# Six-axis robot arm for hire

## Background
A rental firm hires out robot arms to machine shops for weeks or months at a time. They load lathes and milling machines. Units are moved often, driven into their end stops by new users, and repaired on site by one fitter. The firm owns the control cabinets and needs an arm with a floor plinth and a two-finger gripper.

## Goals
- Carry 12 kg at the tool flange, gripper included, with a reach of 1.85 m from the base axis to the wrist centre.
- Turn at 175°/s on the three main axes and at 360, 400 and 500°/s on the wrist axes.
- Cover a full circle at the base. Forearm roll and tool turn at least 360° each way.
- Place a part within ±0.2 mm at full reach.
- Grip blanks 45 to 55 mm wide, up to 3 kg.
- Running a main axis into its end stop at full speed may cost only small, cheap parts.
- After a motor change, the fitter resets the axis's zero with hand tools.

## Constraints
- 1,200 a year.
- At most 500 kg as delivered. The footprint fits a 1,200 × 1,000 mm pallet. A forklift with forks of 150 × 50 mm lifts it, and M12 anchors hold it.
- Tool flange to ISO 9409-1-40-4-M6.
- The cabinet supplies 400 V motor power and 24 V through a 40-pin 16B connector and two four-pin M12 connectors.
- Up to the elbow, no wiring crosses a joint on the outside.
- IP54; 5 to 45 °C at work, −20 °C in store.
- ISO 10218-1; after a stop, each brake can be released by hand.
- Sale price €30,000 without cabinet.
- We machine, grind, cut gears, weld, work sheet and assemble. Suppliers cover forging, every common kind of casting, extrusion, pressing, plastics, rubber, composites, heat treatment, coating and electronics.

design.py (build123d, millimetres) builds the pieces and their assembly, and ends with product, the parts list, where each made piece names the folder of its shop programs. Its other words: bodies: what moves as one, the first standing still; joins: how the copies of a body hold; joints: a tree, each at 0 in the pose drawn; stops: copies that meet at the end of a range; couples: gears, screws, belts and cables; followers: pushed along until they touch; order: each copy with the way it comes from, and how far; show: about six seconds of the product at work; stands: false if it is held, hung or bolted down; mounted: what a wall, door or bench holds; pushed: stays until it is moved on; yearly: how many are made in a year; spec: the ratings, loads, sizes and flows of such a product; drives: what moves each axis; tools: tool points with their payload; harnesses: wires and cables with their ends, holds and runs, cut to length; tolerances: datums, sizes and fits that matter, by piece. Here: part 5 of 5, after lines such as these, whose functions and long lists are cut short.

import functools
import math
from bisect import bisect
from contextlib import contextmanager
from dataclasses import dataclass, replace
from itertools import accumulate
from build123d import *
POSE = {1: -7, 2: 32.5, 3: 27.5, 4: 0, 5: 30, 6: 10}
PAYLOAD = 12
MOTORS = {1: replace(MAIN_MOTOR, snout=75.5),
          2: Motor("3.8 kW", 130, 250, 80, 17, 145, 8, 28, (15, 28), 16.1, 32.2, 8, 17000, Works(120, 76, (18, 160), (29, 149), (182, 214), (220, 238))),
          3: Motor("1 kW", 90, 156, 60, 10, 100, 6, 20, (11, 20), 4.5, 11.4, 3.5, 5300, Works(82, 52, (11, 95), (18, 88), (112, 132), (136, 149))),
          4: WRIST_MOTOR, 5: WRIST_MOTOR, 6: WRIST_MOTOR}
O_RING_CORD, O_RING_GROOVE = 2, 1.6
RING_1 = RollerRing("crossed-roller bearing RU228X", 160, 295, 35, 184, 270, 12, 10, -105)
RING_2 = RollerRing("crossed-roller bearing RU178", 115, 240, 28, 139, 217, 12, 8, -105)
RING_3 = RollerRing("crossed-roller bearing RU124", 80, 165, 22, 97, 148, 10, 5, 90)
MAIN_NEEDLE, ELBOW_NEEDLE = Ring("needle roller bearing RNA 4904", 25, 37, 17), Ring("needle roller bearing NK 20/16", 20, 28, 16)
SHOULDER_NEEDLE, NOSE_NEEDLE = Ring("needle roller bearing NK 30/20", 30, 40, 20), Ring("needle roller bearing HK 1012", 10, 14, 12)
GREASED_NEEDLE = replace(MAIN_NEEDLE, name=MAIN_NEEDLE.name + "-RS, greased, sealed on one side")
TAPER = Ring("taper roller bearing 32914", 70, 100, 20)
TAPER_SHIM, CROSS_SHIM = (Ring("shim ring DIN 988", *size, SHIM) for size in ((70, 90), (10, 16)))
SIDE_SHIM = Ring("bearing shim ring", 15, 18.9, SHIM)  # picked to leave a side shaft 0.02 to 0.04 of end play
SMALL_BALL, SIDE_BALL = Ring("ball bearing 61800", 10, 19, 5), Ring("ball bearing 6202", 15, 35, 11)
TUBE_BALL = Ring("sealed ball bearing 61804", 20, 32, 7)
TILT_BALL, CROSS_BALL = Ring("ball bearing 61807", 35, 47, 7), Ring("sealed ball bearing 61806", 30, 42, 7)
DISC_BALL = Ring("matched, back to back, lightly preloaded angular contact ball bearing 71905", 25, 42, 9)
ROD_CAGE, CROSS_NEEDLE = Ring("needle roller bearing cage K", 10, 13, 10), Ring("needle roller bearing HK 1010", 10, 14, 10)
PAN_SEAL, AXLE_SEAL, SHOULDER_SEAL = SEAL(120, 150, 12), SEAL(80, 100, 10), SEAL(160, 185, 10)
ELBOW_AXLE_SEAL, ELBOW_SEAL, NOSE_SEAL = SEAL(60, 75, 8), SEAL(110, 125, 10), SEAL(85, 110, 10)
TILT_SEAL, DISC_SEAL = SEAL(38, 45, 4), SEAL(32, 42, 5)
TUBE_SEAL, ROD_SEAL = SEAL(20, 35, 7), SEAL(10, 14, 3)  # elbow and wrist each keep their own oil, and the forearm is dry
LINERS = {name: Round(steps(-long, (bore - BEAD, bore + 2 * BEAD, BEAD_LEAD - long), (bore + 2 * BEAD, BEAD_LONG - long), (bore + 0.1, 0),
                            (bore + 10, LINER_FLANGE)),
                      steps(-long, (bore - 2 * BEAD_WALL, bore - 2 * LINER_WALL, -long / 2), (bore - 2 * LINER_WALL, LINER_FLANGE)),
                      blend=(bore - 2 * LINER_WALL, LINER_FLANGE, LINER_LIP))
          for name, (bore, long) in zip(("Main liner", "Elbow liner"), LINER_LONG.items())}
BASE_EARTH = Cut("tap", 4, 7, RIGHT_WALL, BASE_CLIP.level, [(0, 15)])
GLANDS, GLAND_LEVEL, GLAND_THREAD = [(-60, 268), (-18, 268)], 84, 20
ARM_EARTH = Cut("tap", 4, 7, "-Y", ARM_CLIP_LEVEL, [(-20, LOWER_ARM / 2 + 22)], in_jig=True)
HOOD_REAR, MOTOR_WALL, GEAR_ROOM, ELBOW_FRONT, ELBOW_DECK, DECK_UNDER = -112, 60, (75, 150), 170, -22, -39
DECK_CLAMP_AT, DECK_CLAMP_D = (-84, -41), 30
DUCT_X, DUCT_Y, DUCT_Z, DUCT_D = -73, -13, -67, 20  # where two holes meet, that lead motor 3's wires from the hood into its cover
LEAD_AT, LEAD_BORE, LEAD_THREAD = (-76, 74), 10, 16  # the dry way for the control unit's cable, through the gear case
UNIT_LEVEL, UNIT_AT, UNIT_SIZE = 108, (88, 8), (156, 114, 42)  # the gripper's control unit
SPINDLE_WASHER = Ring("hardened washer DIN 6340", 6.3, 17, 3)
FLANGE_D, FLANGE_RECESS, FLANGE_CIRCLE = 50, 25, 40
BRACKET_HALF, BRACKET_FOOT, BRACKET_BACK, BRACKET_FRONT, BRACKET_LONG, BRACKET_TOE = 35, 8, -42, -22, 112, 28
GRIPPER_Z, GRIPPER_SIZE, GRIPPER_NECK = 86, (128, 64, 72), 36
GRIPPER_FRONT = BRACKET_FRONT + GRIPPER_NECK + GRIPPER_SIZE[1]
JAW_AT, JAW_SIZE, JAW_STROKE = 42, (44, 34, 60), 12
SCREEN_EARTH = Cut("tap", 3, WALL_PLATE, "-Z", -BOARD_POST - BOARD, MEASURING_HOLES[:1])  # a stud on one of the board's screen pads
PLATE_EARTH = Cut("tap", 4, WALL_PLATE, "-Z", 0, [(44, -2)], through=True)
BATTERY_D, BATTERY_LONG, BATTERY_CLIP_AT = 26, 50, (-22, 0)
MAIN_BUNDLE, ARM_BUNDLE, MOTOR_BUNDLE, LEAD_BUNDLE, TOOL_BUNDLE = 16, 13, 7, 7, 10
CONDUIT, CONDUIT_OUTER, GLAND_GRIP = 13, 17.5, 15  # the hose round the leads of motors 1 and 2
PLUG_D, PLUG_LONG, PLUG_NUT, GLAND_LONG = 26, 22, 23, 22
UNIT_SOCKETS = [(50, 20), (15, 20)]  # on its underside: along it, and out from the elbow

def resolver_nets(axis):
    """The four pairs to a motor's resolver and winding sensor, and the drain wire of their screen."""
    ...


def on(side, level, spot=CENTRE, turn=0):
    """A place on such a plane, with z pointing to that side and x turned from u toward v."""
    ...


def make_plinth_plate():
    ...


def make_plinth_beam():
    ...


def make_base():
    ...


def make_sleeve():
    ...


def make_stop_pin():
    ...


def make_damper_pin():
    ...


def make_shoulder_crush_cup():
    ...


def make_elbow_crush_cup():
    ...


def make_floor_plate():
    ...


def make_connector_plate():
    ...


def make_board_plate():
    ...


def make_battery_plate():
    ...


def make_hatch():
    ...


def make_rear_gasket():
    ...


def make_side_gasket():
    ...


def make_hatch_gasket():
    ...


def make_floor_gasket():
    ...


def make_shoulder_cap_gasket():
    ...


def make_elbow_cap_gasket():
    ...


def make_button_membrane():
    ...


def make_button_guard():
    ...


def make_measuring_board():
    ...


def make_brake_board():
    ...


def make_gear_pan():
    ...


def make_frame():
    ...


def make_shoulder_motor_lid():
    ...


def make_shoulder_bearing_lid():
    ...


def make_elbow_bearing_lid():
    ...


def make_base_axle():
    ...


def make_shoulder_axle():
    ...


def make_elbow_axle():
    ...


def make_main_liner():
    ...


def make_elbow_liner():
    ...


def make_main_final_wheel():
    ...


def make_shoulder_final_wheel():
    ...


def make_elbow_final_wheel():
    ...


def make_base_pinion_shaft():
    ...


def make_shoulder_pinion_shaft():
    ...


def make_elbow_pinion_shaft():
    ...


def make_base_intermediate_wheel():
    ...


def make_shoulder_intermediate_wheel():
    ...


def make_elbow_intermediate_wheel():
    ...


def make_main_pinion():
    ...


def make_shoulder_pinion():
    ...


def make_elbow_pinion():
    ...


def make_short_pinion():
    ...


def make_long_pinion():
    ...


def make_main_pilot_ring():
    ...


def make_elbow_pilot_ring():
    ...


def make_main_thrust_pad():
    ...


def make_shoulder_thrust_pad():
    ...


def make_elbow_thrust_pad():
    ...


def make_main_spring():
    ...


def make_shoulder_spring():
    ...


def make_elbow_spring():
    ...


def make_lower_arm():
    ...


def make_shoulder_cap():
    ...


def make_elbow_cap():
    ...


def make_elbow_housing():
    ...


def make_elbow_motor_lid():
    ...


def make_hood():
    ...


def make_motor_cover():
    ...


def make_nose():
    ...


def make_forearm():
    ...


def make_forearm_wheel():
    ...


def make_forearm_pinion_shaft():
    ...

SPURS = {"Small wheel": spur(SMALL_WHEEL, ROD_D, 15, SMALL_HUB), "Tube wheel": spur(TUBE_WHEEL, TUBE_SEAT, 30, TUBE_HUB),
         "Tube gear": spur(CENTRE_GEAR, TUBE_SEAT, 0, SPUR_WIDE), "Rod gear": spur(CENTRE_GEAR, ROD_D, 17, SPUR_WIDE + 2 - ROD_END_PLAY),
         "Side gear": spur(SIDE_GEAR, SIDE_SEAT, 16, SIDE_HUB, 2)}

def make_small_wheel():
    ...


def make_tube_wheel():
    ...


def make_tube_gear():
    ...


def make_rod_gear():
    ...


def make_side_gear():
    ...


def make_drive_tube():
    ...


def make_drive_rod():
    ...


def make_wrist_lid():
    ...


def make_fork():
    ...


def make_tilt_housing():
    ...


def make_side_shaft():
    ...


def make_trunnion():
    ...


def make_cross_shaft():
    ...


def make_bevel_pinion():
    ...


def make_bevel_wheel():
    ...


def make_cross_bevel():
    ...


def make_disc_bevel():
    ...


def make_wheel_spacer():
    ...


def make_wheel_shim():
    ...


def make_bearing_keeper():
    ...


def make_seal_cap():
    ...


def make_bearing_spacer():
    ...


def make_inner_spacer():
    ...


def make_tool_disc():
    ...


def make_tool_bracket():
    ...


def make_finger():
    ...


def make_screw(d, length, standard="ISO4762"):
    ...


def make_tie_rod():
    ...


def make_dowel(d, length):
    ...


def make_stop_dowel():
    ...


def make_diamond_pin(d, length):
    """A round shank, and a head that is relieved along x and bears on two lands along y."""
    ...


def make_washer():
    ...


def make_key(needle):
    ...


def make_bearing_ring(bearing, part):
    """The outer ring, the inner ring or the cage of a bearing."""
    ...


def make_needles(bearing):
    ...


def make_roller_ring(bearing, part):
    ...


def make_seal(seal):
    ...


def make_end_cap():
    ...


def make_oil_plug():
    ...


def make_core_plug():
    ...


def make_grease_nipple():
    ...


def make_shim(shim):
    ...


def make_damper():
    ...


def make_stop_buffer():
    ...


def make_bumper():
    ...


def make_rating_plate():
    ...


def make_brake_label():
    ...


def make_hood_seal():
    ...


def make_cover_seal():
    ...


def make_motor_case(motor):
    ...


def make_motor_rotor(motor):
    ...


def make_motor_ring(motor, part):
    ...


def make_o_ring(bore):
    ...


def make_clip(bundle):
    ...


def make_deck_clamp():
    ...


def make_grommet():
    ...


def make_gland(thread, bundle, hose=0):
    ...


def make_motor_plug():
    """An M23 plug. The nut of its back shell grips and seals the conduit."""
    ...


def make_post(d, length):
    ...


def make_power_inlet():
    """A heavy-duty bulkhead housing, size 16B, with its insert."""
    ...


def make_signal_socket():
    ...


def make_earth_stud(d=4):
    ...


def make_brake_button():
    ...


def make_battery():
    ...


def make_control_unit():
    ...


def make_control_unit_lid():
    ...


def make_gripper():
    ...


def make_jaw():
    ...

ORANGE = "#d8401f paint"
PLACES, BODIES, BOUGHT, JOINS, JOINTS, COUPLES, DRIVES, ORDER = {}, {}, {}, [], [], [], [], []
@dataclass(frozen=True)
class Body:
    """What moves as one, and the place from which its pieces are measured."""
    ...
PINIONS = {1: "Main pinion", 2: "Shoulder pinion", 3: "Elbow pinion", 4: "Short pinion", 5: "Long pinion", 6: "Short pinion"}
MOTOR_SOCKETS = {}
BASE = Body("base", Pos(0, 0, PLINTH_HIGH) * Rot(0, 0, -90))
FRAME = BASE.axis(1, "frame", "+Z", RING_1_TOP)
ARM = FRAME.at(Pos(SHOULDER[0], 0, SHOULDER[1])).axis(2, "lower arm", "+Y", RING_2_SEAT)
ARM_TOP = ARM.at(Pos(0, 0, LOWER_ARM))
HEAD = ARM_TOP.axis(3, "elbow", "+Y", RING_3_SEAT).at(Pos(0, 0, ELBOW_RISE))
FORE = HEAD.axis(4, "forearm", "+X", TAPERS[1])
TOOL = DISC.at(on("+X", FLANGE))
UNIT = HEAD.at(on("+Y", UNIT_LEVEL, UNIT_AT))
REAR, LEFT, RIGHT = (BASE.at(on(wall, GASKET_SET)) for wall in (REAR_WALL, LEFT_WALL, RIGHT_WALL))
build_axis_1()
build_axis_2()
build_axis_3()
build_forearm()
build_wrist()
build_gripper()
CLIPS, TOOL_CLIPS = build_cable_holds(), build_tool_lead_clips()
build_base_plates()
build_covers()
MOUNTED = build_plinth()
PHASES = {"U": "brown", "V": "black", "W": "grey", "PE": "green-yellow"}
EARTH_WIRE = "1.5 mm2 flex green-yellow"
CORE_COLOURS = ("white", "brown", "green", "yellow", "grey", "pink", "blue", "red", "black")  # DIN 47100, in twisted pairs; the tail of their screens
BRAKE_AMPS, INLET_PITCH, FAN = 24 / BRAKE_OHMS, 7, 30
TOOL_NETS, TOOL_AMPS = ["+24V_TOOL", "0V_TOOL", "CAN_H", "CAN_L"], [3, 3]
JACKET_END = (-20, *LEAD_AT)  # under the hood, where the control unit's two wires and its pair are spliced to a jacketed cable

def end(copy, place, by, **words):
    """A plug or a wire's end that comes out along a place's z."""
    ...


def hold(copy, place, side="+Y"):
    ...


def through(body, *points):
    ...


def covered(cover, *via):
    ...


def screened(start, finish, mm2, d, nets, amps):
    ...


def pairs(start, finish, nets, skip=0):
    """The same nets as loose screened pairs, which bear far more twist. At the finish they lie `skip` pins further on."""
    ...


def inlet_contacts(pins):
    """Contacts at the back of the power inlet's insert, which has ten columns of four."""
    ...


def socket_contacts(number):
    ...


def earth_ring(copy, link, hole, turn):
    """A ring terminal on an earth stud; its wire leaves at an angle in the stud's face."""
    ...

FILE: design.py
def arm_harness():
    """From the base up through the three hollow axles, clamped on both sides of each with that axis in the middle of its range.

    Between two clamps there is no tie, jacket or branch: thin torsion wires and pairs lie greased in a loose braid, and slide on the liners.
    Each bundle runs on along its axis past both mouths, and turns off only at the far walls.
    """
    ends = {"inlet": inlet_contacts(range(1, 26)), "earth": earth_ring("Earth stud-2", ARM, ARM_EARTH, 110),
            "brakes": {"board": "Brake board-1", "ref": "J2"}, "user": socket_contacts(2),
            "unit": end("Control unit-1", UNIT.at(on("+Y", UNIT_SIZE[1] / 2, UNIT_SOCKETS[1])), "M12 4", fitted_in_place=True)}
    wires = [["PE", "inlet.25", "earth.1", EARTH_WIRE]]
    ends["jacket"] = {"by": "strip", "at": HEAD.point(*JACKET_END), "along": HEAD.way("-X"), "body": HEAD.name}
    wires += [[net, f"user.{pin}", f"jacket.{pin}", "0.34 mm2 flex " + colour, amps]
              for pin, (net, colour, amps) in enumerate(zip(TOOL_NETS, CORE_COLOURS, TOOL_AMPS), 1)]
    cables = [pairs("user", "jacket", TOOL_NETS)[1], screened("unit", "jacket", 0.34, 5.7, TOOL_NETS, TOOL_AMPS)]
    for axis, motor in MOTORS.items():
        case, mouths = MOTOR_SOCKETS[axis]
        power, signal = f"motor {axis}", f"resolver {axis}"
        ends[f"board {axis}"] = {"board": "Measuring board-1", "ref": f"J{axis}", "keyed": "numbered sleeves"}
        cables += pairs(f"board {axis}", power if axis < 3 else signal, resolver_nets(axis), 6 * (axis < 3))
        if axis < 3:
            ends[power] = end(case, mouths[0].at(Pos(0, 0, PLUG_LONG)), "M23", drawn=f"Motor plug-{axis}", fitted_in_place=True,
                              keyed="numbered sleeves")
        else:
            for name, mouth, housing in zip((power, signal), mouths, ("Mini-Fit 2x3", "Micro-Fit 2x5")):
                ends[name] = end(case, mouth, housing, fitted_in_place=True, keyed="numbered sleeves")
        wires += [[phase + str(axis) * (phase != "PE"), f"inlet.{4 * axis - 4 + pin}", f"{power}.{pin}",
                   f"{1.5 if axis < 3 else 0.5} mm2 flex PTFE 600 V {colour}", motor.amps * (phase != "PE")]
                  for pin, (phase, colour) in enumerate(PHASES.items(), 1)]
        wires += [[f"BRAKE{axis}", f"brakes.{axis}", f"{power}.5", "0.5 mm2 flex PTFE 600 V red", BRAKE_AMPS],
                  ["0V_BRAKE", f"brakes.{axis + 6}", f"{power}.6", "0.5 mm2 flex PTFE 600 V blue", BRAKE_AMPS]]
    holds = {"fan": {"at": CLIPS["base"][1].point(0, -FAN, 0), "along": CLIPS["base"][1].way("+Y")},
             **{name: hold(*clip) for name, clip in CLIPS.items()},
             "deck": hold("Deck clamp-1", HEAD.at(Pos(*DECK_CLAMP_AT, ELBOW_DECK - 5)), "+Z"),
             **{f"gland {k}": hold(f"Gland M{GLAND_THREAD}-{k}", FRAME.at(on("+Y", GLAND_LEVEL + GLAND_GRIP, spot)), "+Z")
                for k, spot in enumerate(GLANDS, 1)},
             "gland 3": hold(f"Gland M{LEAD_THREAD}-1", HEAD.at(Pos(ELBOW_FRONT + 8, *LEAD_AT)), "+X")}
    runs = [
        covered("ties", "inlet", 175, "fan"), covered("ties", "brakes", 150, "fan"), ["user", 200, "fan"],
        *[[f"board {axis}", 175 - 5 * axis, "fan"] for axis in MOTORS], ["fan", FAN, "base"],
        covered("braid", "base", 590, *through(BASE, (-140, -6, 42), (-50, -12, 20), (0, -10, 45)), *through(FRAME, (0, -10, 200), (0, -16, 290)),
                "frame"),
        covered("braid", "base", 555, *through(BASE, (-140, 16, 54), (-60, 12, 34), (-11, 11, 50)),
                *through(FRAME, (-10, 10, 255), (-28, 26, 274), (-56, 54, 270)), "gland 1"),
        covered("braid", "base", 550, *through(BASE, (-140, 30, 42), (-50, 30, 24), (8, 16, 48)), *through(FRAME, (10, 10, 255), (0, 32, 274)),
                "gland 2"),
        covered(f"red conduit {CONDUIT}", "gland 1", 415, *through(FRAME, (-85, 160, 305), (-140, 180, 430), (-162, 150, 525)), "motor 1"),
        covered(f"red conduit {CONDUIT}", "gland 2", 337, *through(FRAME, (-20, 185, 290), (-14, 246, 400)), "motor 2"),
        covered("braid", "frame", 850, *through(FRAME, (90, -26, 415)), *through(ARM, (0, -36, 0), (0, -228, 0), (0, -228, 85), (0, -212, 280)), "arm"),
        ["arm", 95, *through(ARM, (-12, -217, 510), (-30, -210, 512)), "earth"],
        covered("braid", "arm", 790, *through(ARM_TOP, (0, -202, -250), (0, -214, -70), (0, -214, 0), (0, -36, 0)),
                *through(HEAD, (-70, -36, -85)), "deck"),
        covered("braid", "deck", 280, *through(HEAD, (-78, -27, 5), (DUCT_X + 3, DUCT_Y, -40), (DUCT_X + 3, 10, DUCT_Z), (-72, 70, -85),
                                               (-72, 105, -122)), "motor 3"),
        ["deck", 160, *through(HEAD, (-96, -20, 65)), "motor 4"],
        ["deck", 130, *through(HEAD, (-95, 5, 26)), "motor 5"],
        ["deck", 140, *through(HEAD, (-94, -60, 20), (-96, -45, 40)), "motor 6"],
        covered("braid", "deck", 385, *through(HEAD, (-96, -30, 30), (-84, -5, 10), (DUCT_X - 5, DUCT_Y, -40), (DUCT_X - 5, 10, DUCT_Z),
                                               (-77, 90, -80), (-72, 138, -100)), "resolver 3"),
        ["deck", 130, "resolver 4"], ["deck", 115, "resolver 5"], ["deck", 170, *through(HEAD, (-94, -60, 30), (-96, -45, 55)), "resolver 6"],
        ["deck", 150, *through(HEAD, (-72, -62, 50)), "jacket", 200, "gland 3"],
        covered("red sleeve", "gland 3", 545, *through(HEAD, (240, -112, 30), (235, -85, -75), (215, 10, -135), (140, 105, -150)), "unit")]
    return {"name": "Arm", "after": "Motor plug-2", "ends": ends, "holds": holds, "runs": runs, "wires": wires, "cables": cables}


HARNESSES = [
    arm_harness(),
    {"name": "Brake supply", "after": "@brake board",
     "ends": {"inlet": inlet_contacts(range(37, 41)), "board": {"board": "Brake board-1", "ref": "J1"}}, "runs": [["inlet", 85, "board"]],
     "wires": [[net, f"inlet.{36 + pin}", f"board.{pin}", "0.75 mm2 flex " + colour, len(MOTORS) * BRAKE_AMPS]
               for pin, (net, colour) in enumerate((("+24V_BRAKE", "red"), ("0V_BRAKE", "blue"), ("RELEASE", "orange"),
                                                    ("0V_BRAKE", "blue")), 1)]},
    {"name": "Plate earth", "after": "Earth stud-3",
     "ends": {"inlet": inlet_contacts([28]), "stud": earth_ring("Earth stud-3", REAR, PLATE_EARTH, 180)}, "runs": [["inlet", 105, "stud"]],
     "wires": [["PE", "inlet.28", "stud.1", EARTH_WIRE]]},
    {"name": "Base earth", "after": "Earth stud-1",
     "ends": {"inlet": inlet_contacts([29]), "stud": earth_ring("Earth stud-1", BASE, BASE_EARTH, 180)}, "runs": [["inlet", 220, "stud"]],
     "wires": [["PE", "inlet.29", "stud.1", EARTH_WIRE]]},
    {"name": "Screen earth", "after": "@board plate",
     "ends": {"inlet": inlet_contacts([26]), "stud": earth_ring("Screen stud-1", LEFT, SCREEN_EARTH, 180)}, "runs": [["inlet", 145, "stud"]],
     "wires": [["PE", "inlet.26", "stud.1", EARTH_WIRE]]},
    {"name": "Bus", "after": "@board plate",
     "ends": {"socket": socket_contacts(1), "board": {"board": "Measuring board-1", "ref": "J7"}}, "runs": [["socket", 290, "board"]],
     "cables": [screened("socket", "board", 0.34, 5.7, ["+24V", "GND", "BUS_A", "BUS_B"], [0.3, 0.3])]},
    {"name": "Battery", "after": "@board plate",
     "ends": {"battery": end("Battery-1", Body("base", PLACES["Battery"][0] * Pos(0, 0, BATTERY_LONG / 2)), "lead"),
              "board": {"board": "Measuring board-1", "ref": "J8"}}, "runs": [["battery", 385, "board"]],
     "wires": [["BAT", "battery.1", "board.1", "0.25 mm2 red", 0.01], ["GND", "battery.2", "board.2", "0.25 mm2 black", 0.01]]},
    {"name": "Tool lead",
     "ends": {"unit": end("Control unit-1", UNIT.at(on("+Y", UNIT_SIZE[1] / 2, UNIT_SOCKETS[0])), "M12 8"),
              "gripper": end("Gripper-1", TOOL.at(on("-Y", GRIPPER_FRONT - GRIPPER_SIZE[1], (BRACKET_HALF + 12, GRIPPER_Z))), "M12 8")},
     "holds": {name: hold(*clip) for name, clip in TOOL_CLIPS.items()},
     # One slack loop winds round the forearm as axis 4 turns, and one between wrist and gripper with axes 5 and 6. A clip on each side of a loop keeps
     # its pull off the plugs. The cable twists freely in a slit corrugated conduit, which takes the rubbing and keeps the bends wide
     "runs": [covered("conduit 7", "unit", 205, *through(HEAD, (140, 120, -128), (158, 85, -132), (192, 45, -92)), "nose",
                      860, *through(HEAD, (300, -45, -125), (410, -90, -260), (470, -170, -150), (435, -140, -10), (450, -50, 45)), "forearm",
                      238, *through(FORE, (565, 52, 32), (635, 74, 5)), "fork",
                      1050, *through(TOOL, (70, -110, 20), (130, -170, 230), (260, -40, 230), (220, 70, 80), (100, 70, 25)), "bracket"),
              ["bracket", 130, *through(TOOL, (45, -65, 55)), "gripper"]],
     "cables": [screened("unit", "gripper", 0.14, 5.4,
                         ["GRIP_U", "GRIP_V", "GRIP_W", "GRIP_BRAKE", "+5V_TOOL", "0V_TOOL", "ENCODER_A", "ENCODER_B"],
                         [1.5, 1.5, 1.5, 0.2])]}]

# ---------------------------------------------------------------- made pieces: material and finish

MADE = {name: {"folder": name.lower().replace(" ", "_"), "material": material, "finish": finish} for material, finish, names in (
    ("mild steel S235", "#34343f paint", ["Plinth plate", "Plinth beam"]),
    ("ductile iron", ORANGE, ["Base", "Gear pan", "Frame", "Lower arm", "Forearm", "Tilt housing"]),
    ("aluminium A356", ORANGE,
     ["Shoulder motor lid", "Shoulder bearing lid", "Elbow housing", "Elbow motor lid", "Elbow bearing lid", "Wrist lid", "Fork"]),
    ("aluminium 6061-T6", ORANGE, ["Nose"]),
    ("aluminium 6061-T6", "aluminium", ["Tool bracket"]),
    ("ABS", ORANGE.replace("paint", "plastic"), ["Hood", "Motor cover", "Shoulder cap", "Elbow cap"]),
    ("aluminium 6061-T6", "black anodised aluminium", ["Finger"]),
    ("steel DC01", ORANGE, ["Floor plate", "Hatch"]),
    ("steel DC01", "dark grey paint", ["Connector plate", "Board plate", "Battery plate"]),
    ("rubber NBR", "black rubber",
     ["Rear gasket", "Side gasket", "Hatch gasket", "Floor gasket", "Shoulder cap gasket", "Elbow cap gasket"]),
    ("silicone", "grey rubber", ["Button membrane"]),
    ("FR4", "green", ["Measuring board", "Brake board"]),
    ("alloy steel 42CrMo4", "#6d7a68 paint", ["Stop pin"]),
    ("steel C45", "steel", ["Sleeve", "Bearing spacer", "Wheel spacer", "Main pilot ring", "Elbow pilot ring"]),
    ("steel C45", "blackened steel", ["Seal cap"]),
    ("alloy steel 42CrMo4", "steel", ["Base axle", "Shoulder axle", "Elbow axle", "Side shaft", "Trunnion", "Tool disc", "Damper pin"]),
    ("case-hardening steel 16MnCr5", "steel",
     ["Main final wheel", "Shoulder final wheel", "Elbow final wheel", "Base pinion shaft", "Shoulder pinion shaft", "Elbow pinion shaft",
      "Base intermediate wheel", "Shoulder intermediate wheel", "Elbow intermediate wheel", *dict.fromkeys(PINIONS.values()),
      "Forearm wheel", "Forearm pinion shaft", *SPURS, "Bevel pinion", "Bevel wheel", "Cross bevel", "Disc bevel", "Drive tube", "Drive rod",
      "Cross shaft"]),
    ("phosphor bronze", "bronze", ["Main thrust pad", "Elbow thrust pad", "Shoulder thrust pad"]),
    ("spring steel", "steel", ["Main spring", "Shoulder spring", "Elbow spring", "Wheel shim"]),
    ("structural steel S355", "steel", ["Bearing keeper"]),
    ("steel DC01", "dark grey paint", ["Button guard"]),
    ("steel C45", "steel", ["Inner spacer"]),
    ("acetal (POM)", "white plastic", [*LINERS]),
    ("aluminium 6063-T6", "aluminium", ["Shoulder crush cup", "Elbow crush cup"])) for name in names}


def copies(name, piece):
    return [place * piece for place in PLACES[name]]


if __name__ == "__main__":
    assembly = Compound(children=[
        *copies("Base", make_base()),  # Base
        *copies("Stop pin", make_stop_pin()),  # Stop pin
        *copies("Gear pan", make_gear_pan()),  # Gear pan
        *copies("Main thrust pad", make_main_thrust_pad()),  # Main thrust pad
        *copies("Base axle", make_base_axle()),  # Base axle
        *copies("Main final wheel", make_main_final_wheel()),  # Main final wheel
        *copies("Base pinion shaft", make_base_pinion_shaft()),  # Base pinion shaft
        *copies("Base intermediate wheel", make_base_intermediate_wheel()),  # Base intermediate wheel
        *copies("Frame", make_frame()),  # Frame
        *copies("Main spring", make_main_spring()),  # Main spring
        *copies("Main pinion", make_main_pinion()),  # Main pinion
        *copies("Shoulder axle", make_shoulder_axle()),  # Shoulder axle
        *copies("Shoulder final wheel", make_shoulder_final_wheel()),  # Shoulder final wheel
        *copies("Shoulder bearing lid", make_shoulder_bearing_lid()),  # Shoulder bearing lid
        *copies("Shoulder pinion shaft", make_shoulder_pinion_shaft()),  # Shoulder pinion shaft
        *copies("Shoulder intermediate wheel", make_shoulder_intermediate_wheel()),  # Shoulder intermediate wheel
        *copies("Shoulder motor lid", make_shoulder_motor_lid()),  # Shoulder motor lid
        *copies("Shoulder spring", make_shoulder_spring()),  # Shoulder spring
        *copies("Shoulder thrust pad", make_shoulder_thrust_pad()),  # Shoulder thrust pad
        *copies("Shoulder pinion", make_shoulder_pinion()),  # Shoulder pinion
        *copies("Lower arm", make_lower_arm()),  # Lower arm
        *copies("Damper pin", make_damper_pin()),  # Damper pin
        *copies("Elbow housing", make_elbow_housing()),  # Elbow housing
        *copies("Elbow axle", make_elbow_axle()),  # Elbow axle
        *copies("Elbow final wheel", make_elbow_final_wheel()),  # Elbow final wheel
        *copies("Elbow bearing lid", make_elbow_bearing_lid()),  # Elbow bearing lid
        *copies("Elbow thrust pad", make_elbow_thrust_pad()),  # Elbow thrust pad
        *copies("Elbow pinion shaft", make_elbow_pinion_shaft()),  # Elbow pinion shaft
        *copies("Elbow intermediate wheel", make_elbow_intermediate_wheel()),  # Elbow intermediate wheel
        *copies("Elbow motor lid", make_elbow_motor_lid()),  # Elbow motor lid
        *copies("Elbow spring", make_elbow_spring()),  # Elbow spring
        *copies("Elbow pinion", make_elbow_pinion()),  # Elbow pinion
        *copies("Forearm pinion shaft", make_forearm_pinion_shaft()),  # Forearm pinion shaft
        *copies("Small wheel", make_small_wheel()),  # Small wheel
        *copies("Nose", make_nose()),  # Nose
        *copies("Forearm", make_forearm()),  # Forearm
        *copies("Forearm wheel", make_forearm_wheel()),  # Forearm wheel
        *copies("Drive tube", make_drive_tube()),  # Drive tube
        *copies("Tube wheel", make_tube_wheel()),  # Tube wheel
        *copies("Tube gear", make_tube_gear()),  # Tube gear
        *copies("Drive rod", make_drive_rod()),  # Drive rod
        *copies("Rod gear", make_rod_gear()),  # Rod gear
        *copies("Long pinion", make_long_pinion()),  # Long pinion
        *copies("Short pinion", make_short_pinion()),  # Short pinion
        *copies("Fork", make_fork()),  # Fork
        *copies("Side shaft", make_side_shaft()),  # Side shaft
        *copies("Bevel pinion", make_bevel_pinion()),  # Bevel pinion
        *copies("Side gear", make_side_gear()),  # Side gear
        *copies("Tilt housing", make_tilt_housing()),  # Tilt housing
        *copies("Cross bevel", make_cross_bevel()),  # Cross bevel
        *copies("Tool disc", make_tool_disc()),  # Tool disc
        *copies("Seal cap", make_seal_cap()),  # Seal cap
        *copies("Bearing spacer", make_bearing_spacer()),  # Bearing spacer
        *copies("Disc bevel", make_disc_bevel()),  # Disc bevel
        *copies("Cross shaft", make_cross_shaft()),  # Cross shaft
        *copies("Trunnion", make_trunnion()),  # Trunnion
        *copies("Wheel spacer", make_wheel_spacer()),  # Wheel spacer
        *copies("Wheel shim", make_wheel_shim()),  # Wheel shim
        *copies("Bearing keeper", make_bearing_keeper()),  # Bearing keeper
        *copies("Bevel wheel", make_bevel_wheel()),  # Bevel wheel
        *copies("Wrist lid", make_wrist_lid()),  # Wrist lid
        *copies("Tool bracket", make_tool_bracket()),  # Tool bracket
        *copies("Finger", make_finger()),  # Finger
        *copies("Rear gasket", make_rear_gasket()),  # Rear gasket
        *copies("Side gasket", make_side_gasket()),  # Side gasket
        *copies("Board plate", make_board_plate()),  # Board plate
        *copies("Measuring board", make_measuring_board()),  # Measuring board
        *copies("Battery plate", make_battery_plate()),  # Battery plate
        *copies("Connector plate", make_connector_plate()),  # Connector plate
        *copies("Brake board", make_brake_board()),  # Brake board
        *copies("Button membrane", make_button_membrane()),  # Button membrane
        *copies("Button guard", make_button_guard()),  # Button guard
        *copies("Floor gasket", make_floor_gasket()),  # Floor gasket
        *copies("Floor plate", make_floor_plate()),  # Floor plate
        *copies("Hatch gasket", make_hatch_gasket()),  # Hatch gasket
        *copies("Hatch", make_hatch()),  # Hatch
        *copies("Shoulder cap gasket", make_shoulder_cap_gasket()),  # Shoulder cap gasket
        *copies("Shoulder cap", make_shoulder_cap()),  # Shoulder cap
        *copies("Elbow cap gasket", make_elbow_cap_gasket()),  # Elbow cap gasket
        *copies("Elbow cap", make_elbow_cap()),  # Elbow cap
        *copies("Motor cover", make_motor_cover()),  # Motor cover
        *copies("Hood", make_hood()),  # Hood
        *copies("Plinth plate", make_plinth_plate()),  # Plinth plate
        *copies("Plinth beam", make_plinth_beam()),  # Plinth beam
        *copies("Sleeve", make_sleeve()),  # Sleeve
        *copies("Inner spacer", make_inner_spacer()),  # Inner spacer
        *copies("Main liner", make_main_liner()),  # Main liner
        *copies("Elbow liner", make_elbow_liner()),  # Elbow liner
        *copies("Shoulder crush cup", make_shoulder_crush_cup()),  # Shoulder crush cup
        *copies("Elbow crush cup", make_elbow_crush_cup()),  # Elbow crush cup
        *copies("Main pilot ring", make_main_pilot_ring()),  # Main pilot ring
        *copies("Elbow pilot ring", make_elbow_pilot_ring()),  # Elbow pilot ring
        *copies("Base motor bearing", make_motor_ring(MOTORS[1], "bearing")),  # Base motor bearing
        *copies("Base motor brake", make_motor_ring(MOTORS[1], "brake")),  # Base motor brake
        *copies("Base motor case", make_motor_case(MOTORS[1])),  # Base motor case
        *copies("Base motor resolver", make_motor_ring(MOTORS[1], "resolver")),  # Base motor resolver
        *copies("Base motor rotor", make_motor_rotor(MOTORS[1])),  # Base motor rotor
        *copies("Base motor seal", make_seal(MOTORS[1].seal)),  # Base motor seal
        *copies("Base motor stator", make_motor_ring(MOTORS[1], "stator")),  # Base motor stator
        *copies("Battery", make_battery()),  # Battery
        *copies("Bearing 32914 inner", make_bearing_ring(TAPER, "inner")),  # Bearing 32914 inner
        *copies("Bearing 32914 outer", make_bearing_ring(TAPER, "outer")),  # Bearing 32914 outer
        *copies("Bearing 61806 inner", make_bearing_ring(CROSS_BALL, "inner")),  # Bearing 61806 inner
        *copies("Bearing 61806 outer", make_bearing_ring(CROSS_BALL, "outer")),  # Bearing 61806 outer
        *copies("Bearing 61800 inner", make_bearing_ring(SMALL_BALL, "inner")),  # Bearing 61800 inner
        *copies("Bearing 61800 outer", make_bearing_ring(SMALL_BALL, "outer")),  # Bearing 61800 outer
        *copies("Bearing 61804 inner", make_bearing_ring(TUBE_BALL, "inner")),  # Bearing 61804 inner
        *copies("Bearing 61804 outer", make_bearing_ring(TUBE_BALL, "outer")),  # Bearing 61804 outer
        *copies("Bearing 61807 inner", make_bearing_ring(TILT_BALL, "inner")),  # Bearing 61807 inner
        *copies("Bearing 61807 outer", make_bearing_ring(TILT_BALL, "outer")),  # Bearing 61807 outer
        *copies("Bearing 6202 cage", make_bearing_ring(SIDE_BALL, "cage")),  # Bearing 6202 cage
        *copies("Bearing 6202 inner", make_bearing_ring(SIDE_BALL, "inner")),  # Bearing 6202 inner
        *copies("Bearing 6202 outer", make_bearing_ring(SIDE_BALL, "outer")),  # Bearing 6202 outer
        *copies("Bearing 71905 inner", make_bearing_ring(DISC_BALL, "inner")),  # Bearing 71905 inner
        *copies("Bearing 71905 outer", make_bearing_ring(DISC_BALL, "outer")),  # Bearing 71905 outer
        *copies("Bearing RU124 inner", make_roller_ring(RING_3, "inner")),  # Bearing RU124 inner
        *copies("Bearing RU124 outer", make_roller_ring(RING_3, "outer")),  # Bearing RU124 outer
        *copies("Bearing RU178 inner", make_roller_ring(RING_2, "inner")),  # Bearing RU178 inner
        *copies("Bearing RU178 outer", make_roller_ring(RING_2, "outer")),  # Bearing RU178 outer
        *copies("Bearing RU228X inner", make_roller_ring(RING_1, "inner")),  # Bearing RU228X inner
        *copies("Bearing RU228X outer", make_roller_ring(RING_1, "outer")),  # Bearing RU228X outer
        *copies("Bevel shim", make_shim(CROSS_SHIM)),  # Bevel shim
        *copies("Bolt M16x55", make_screw(16, 55, "ISO4017")),  # Bolt M16x55

        *copies("Brake button", make_brake_button()),  # Brake button
        *copies("Bumper", make_bumper()),  # Bumper
        *copies("Button screw M3x8", make_screw(3, 8, "ISO7380")),  # Button screw M3x8
        *copies("Button screw M5x6", make_screw(5, 6, "ISO7380")),  # Button screw M5x6
        *copies("Button screw M5x10", make_screw(5, 10, "ISO7380")),  # Button screw M5x10
        *copies("Button screw M5x12", make_screw(5, 12, "ISO7380")),  # Button screw M5x12
        *copies("Button screw M6x16", make_screw(6, 16, "ISO7380")),  # Button screw M6x16
        *copies("Cable clip 10", make_clip(10)),  # Cable clip 10
        *copies("Cable clip 13", make_clip(13)),  # Cable clip 13
        *copies("Cable clip 16", make_clip(16)),  # Cable clip 16
        *copies("Cable clip 26", make_clip(26)),  # Cable clip 26
        *copies("Control unit", make_control_unit()),  # Control unit
        *copies("Control unit lid", make_control_unit_lid()),  # Control unit lid
        *copies("Core plug", make_core_plug()),  # Core plug
        *copies("Cover seal", make_cover_seal()),  # Cover seal
        *copies("Damper", make_damper()),  # Damper
        *copies("Deck clamp", make_deck_clamp()),  # Deck clamp
        *copies("Diamond pin 5x12", make_diamond_pin(5, 12)),  # Diamond pin 5x12
        *copies("Diamond pin 6x16", make_diamond_pin(6, 16)),  # Diamond pin 6x16
        *copies("Diamond pin 8x16", make_diamond_pin(8, 16)),  # Diamond pin 8x16
        *copies("Diamond pin 8x20", make_diamond_pin(8, 20)),  # Diamond pin 8x20
        *copies("Dowel 5x12", make_dowel(5, 12)),  # Dowel 5x12
        *copies("Dowel 6x12", make_dowel(6, 12)),  # Dowel 6x12
        *copies("Dowel 6x16", make_dowel(6, 16)),  # Dowel 6x16
        *copies("Dowel 8x16", make_dowel(8, 16)),  # Dowel 8x16
        *copies("Dowel 8x20", make_dowel(8, 20)),  # Dowel 8x20
        *copies("Dowel 12x50", make_stop_dowel()),  # Dowel 12x50
        *copies("Earth stud", make_earth_stud()),  # Earth stud
        *copies("Elbow motor bearing", make_motor_ring(MOTORS[3], "bearing")),  # Elbow motor bearing
        *copies("Elbow motor brake", make_motor_ring(MOTORS[3], "brake")),  # Elbow motor brake
        *copies("Elbow motor case", make_motor_case(MOTORS[3])),  # Elbow motor case
        *copies("Elbow motor resolver", make_motor_ring(MOTORS[3], "resolver")),  # Elbow motor resolver
        *copies("Elbow motor rotor", make_motor_rotor(MOTORS[3])),  # Elbow motor rotor
        *copies("Elbow motor seal", make_seal(MOTORS[3].seal)),  # Elbow motor seal
        *copies("Elbow motor stator", make_motor_ring(MOTORS[3], "stator")),  # Elbow motor stator
        *copies("End cap", make_end_cap()),  # End cap
        *copies("Gland M16", make_gland(LEAD_THREAD, LEAD_BUNDLE)),  # Gland M16
        *copies("Gland M20", make_gland(GLAND_THREAD, MOTOR_BUNDLE, CONDUIT_OUTER)),  # Gland M20
        *copies("Grease nipple", make_grease_nipple()),  # Grease nipple
        *copies("Gripper", make_gripper()),  # Gripper
        *copies("Grommet", make_grommet()),  # Grommet
        *copies("Hood seal", make_hood_seal()),  # Hood seal
        *copies("Jaw", make_jaw()),  # Jaw
        *copies("Key 5x12", make_key(ELBOW_NEEDLE)),  # Key 5x12
        *copies("Key 6x14", make_key(MAIN_NEEDLE)),  # Key 6x14
        *copies("Key 8x18", make_key(SHOULDER_NEEDLE)),  # Key 8x18
        *copies("Motor plug", make_motor_plug()),  # Motor plug
        *copies("Needle bearing 10x13x10", make_needles(ROD_CAGE)),  # Needle bearing 10x13x10
        *copies("Needle bearing 10x14x10", make_needles(CROSS_NEEDLE)),  # Needle bearing 10x14x10
        *copies("Needle bearing 10x14x12", make_needles(NOSE_NEEDLE)),  # Needle bearing 10x14x12
        *copies("Needle bearing 20x28x16", make_needles(ELBOW_NEEDLE)),  # Needle bearing 20x28x16
        *copies("Needle bearing 25x37x17", make_needles(MAIN_NEEDLE)),  # Needle bearing 25x37x17
        *copies("Needle bearing 30x40x20", make_needles(SHOULDER_NEEDLE)),  # Needle bearing 30x40x20
        *copies("O-ring 40", make_o_ring(40 - 2 * O_RING_GROOVE)),  # O-ring 40
        *copies("O-ring 60", make_o_ring(60 - 2 * O_RING_GROOVE)),  # O-ring 60
        *copies("O-ring 80", make_o_ring(80 - 2 * O_RING_GROOVE)),  # O-ring 80
        *copies("Oil plug", make_oil_plug()),  # Oil plug
        *copies("Power inlet", make_power_inlet()),  # Power inlet
        *copies("Rating plate", make_rating_plate()),  # Rating plate
        *copies("Brake label", make_brake_label()),  # Brake label
        *copies("Screen stud", make_earth_stud(SCREEN_EARTH.size)),  # Screen stud
        *copies("Screw M3x6", make_screw(3, 6)),  # Screw M3x6
        *copies("Screw M3x12", make_screw(3, 12)),  # Screw M3x12
        *copies("Screw M4x10", make_screw(4, 10)),  # Screw M4x10
        *copies("Screw M5x8", make_screw(5, 8)),  # Screw M5x8
        *copies("Screw M5x12", make_screw(5, 12)),  # Screw M5x12
        *copies("Screw M5x16", make_screw(5, 16)),  # Screw M5x16
        *copies("Screw M5x25", make_screw(5, 25)),  # Screw M5x25
        *copies("Screw M5x40", make_screw(5, 40)),  # Screw M5x40
        *copies("Screw M5x45", make_screw(5, 45)),  # Screw M5x45
        *copies("Screw M5x90", make_screw(5, 90)),  # Screw M5x90
        *copies("Screw M6x16", make_screw(6, 16)),  # Screw M6x16
        *copies("Screw M6x18", make_screw(6, 18)),  # Screw M6x18
        *copies("Screw M6x20", make_screw(6, 20)),  # Screw M6x20
        *copies("Screw M6x25", make_screw(6, 25)),  # Screw M6x25
        *copies("Screw M6x30", make_screw(6, 30)),  # Screw M6x30
        *copies("Screw M6x35", make_screw(6, 35)),  # Screw M6x35
        *copies("Screw M6x40", make_screw(6, 40)),  # Screw M6x40
        *copies("Screw M8x25", make_screw(8, 25)),  # Screw M8x25
        *copies("Screw M8x30", make_screw(8, 30)),  # Screw M8x30
        *copies("Screw M8x35", make_screw(8, 35)),  # Screw M8x35
        *copies("Screw M8x60", make_screw(8, 60)),  # Screw M8x60
        *copies("Screw M10x35", make_screw(10, 35)),  # Screw M10x35
        *copies("Screw M10x40", make_screw(10, 40)),  # Screw M10x40
        *copies("Seal 10x14x3", make_seal(ROD_SEAL)),  # Seal 10x14x3
        *copies("Seal 20x35x7", make_seal(TUBE_SEAL)),  # Seal 20x35x7
        *copies("Seal 32x42x5", make_seal(DISC_SEAL)),  # Seal 32x42x5
        *copies("Seal 38x45x4", make_seal(TILT_SEAL)),  # Seal 38x45x4
        *copies("Seal 60x75x8", make_seal(ELBOW_AXLE_SEAL)),  # Seal 60x75x8
        *copies("Seal 80x100x10", make_seal(AXLE_SEAL)),  # Seal 80x100x10
        *copies("Seal 85x110x10", make_seal(NOSE_SEAL)),  # Seal 85x110x10
        *copies("Seal 110x125x10", make_seal(ELBOW_SEAL)),  # Seal 110x125x10
        *copies("Seal 120x150x12", make_seal(PAN_SEAL)),  # Seal 120x150x12
        *copies("Seal 160x185x10", make_seal(SHOULDER_SEAL)),  # Seal 160x185x10
        *copies("Sealed needle bearing 25x37x17", make_needles(GREASED_NEEDLE)),  # Sealed needle bearing 25x37x17
        *copies("Shim", make_shim(TAPER_SHIM)),  # Shim
        *copies("Shoulder motor bearing", make_motor_ring(MOTORS[2], "bearing")),  # Shoulder motor bearing
        *copies("Shoulder motor brake", make_motor_ring(MOTORS[2], "brake")),  # Shoulder motor brake
        *copies("Shoulder motor case", make_motor_case(MOTORS[2])),  # Shoulder motor case
        *copies("Shoulder motor resolver", make_motor_ring(MOTORS[2], "resolver")),  # Shoulder motor resolver
        *copies("Shoulder motor rotor", make_motor_rotor(MOTORS[2])),  # Shoulder motor rotor
        *copies("Shoulder motor seal", make_seal(MOTORS[2].seal)),  # Shoulder motor seal
        *copies("Shoulder motor stator", make_motor_ring(MOTORS[2], "stator")),  # Shoulder motor stator
        *copies("Side shim", make_shim(SIDE_SHIM)),  # Side shim
        *copies("Signal socket", make_signal_socket()),  # Signal socket
        *copies("Spacer post M3x10", make_post(3, 10)),  # Spacer post M3x10
        *copies("Spacer post M5x100", make_post(5, 100)),  # Spacer post M5x100
        *copies("Spacer post M5x150", make_post(5, 150)),  # Spacer post M5x150
        *copies("Spindle washer", make_shim(SPINDLE_WASHER)),  # Spindle washer
        *copies("Stop buffer", make_stop_buffer()),  # Stop buffer
        *copies("Tie rod", make_tie_rod()),  # Tie rod
        *copies("Washer", make_washer()),  # Washer
        *copies("Wrist motor bearing", make_motor_ring(MOTORS[4], "bearing")),  # Wrist motor bearing
        *copies("Wrist motor brake", make_motor_ring(MOTORS[4], "brake")),  # Wrist motor brake
        *copies("Wrist motor case", make_motor_case(MOTORS[4])),  # Wrist motor case
        *copies("Wrist motor resolver", make_motor_ring(MOTORS[4], "resolver")),  # Wrist motor resolver
        *copies("Wrist motor rotor", make_motor_rotor(MOTORS[4])),  # Wrist motor rotor
        *copies("Wrist motor seal", make_seal(MOTORS[4].seal)),  # Wrist motor seal
        *copies("Wrist motor stator", make_motor_ring(MOTORS[4], "stator")),  # Wrist motor stator
    ])

product = {
    "name": "Six-axis industrial robot arm, 12 kg at 1.85 m",
    "yearly": 1200,
    "pieces": MADE | BOUGHT,
    "bodies": BODIES,
    "joins": JOINS,
    "joints": JOINTS,
    "couples": COUPLES,
    "followers": [{"joint": "stop pin", "between": ["Stop buffer-1", "Gear pan-1"], "pushed": True}],
    "stops": [{"joint": jaw, "at": end, "between": [f"Jaw-{k}", "Gripper-1"]} for k, jaw in enumerate(("left jaw", "right jaw"), 1)
              for end in (0, JAW_STROKE)],
    "drives": DRIVES,
    "tools": [{"on": "Tool disc-1", "at": TOOL.point(), "payload_kg": PAYLOAD}],
    "harnesses": HARNESSES,
    "order": ORDER,
    "tolerances": {"together": [["Lower arm", "Shoulder axle"], ["Lower arm", "Elbow axle"], ["Tilt housing", "Trunnion"]]},
    "show": [{"move": {"axis 2": 10, "axis 3": -12, "axis 5": 2}, "seconds": 0.7},
             {"move": {"left jaw": JAW_STROKE}, "seconds": 0.4},
             {"move": {"axis 1": 45, "axis 2": -30, "axis 3": -35, "axis 4": 90, "axis 5": 30, "axis 6": 90}, "seconds": 1.5},
             {"move": {"axis 1": 100, "axis 2": 10, "axis 3": -12, "axis 4": 0, "axis 5": 2, "axis 6": 180}, "seconds": 1.5},
             {"move": {"left jaw": 0}, "seconds": 0.4},
             {"move": {f"axis {axis}": 0 for axis in POSE}, "seconds": 1.8}],
    "stands": False,  # it is anchored to the floor, inside a fence that belongs to the site
    "mounted": MOUNTED,
    "spec": {"grams": 284000 + 125000 + 4000, "ip": 54, "mates": [["Tool disc-1", f"PCD {FLANGE_CIRCLE}"]]},
}
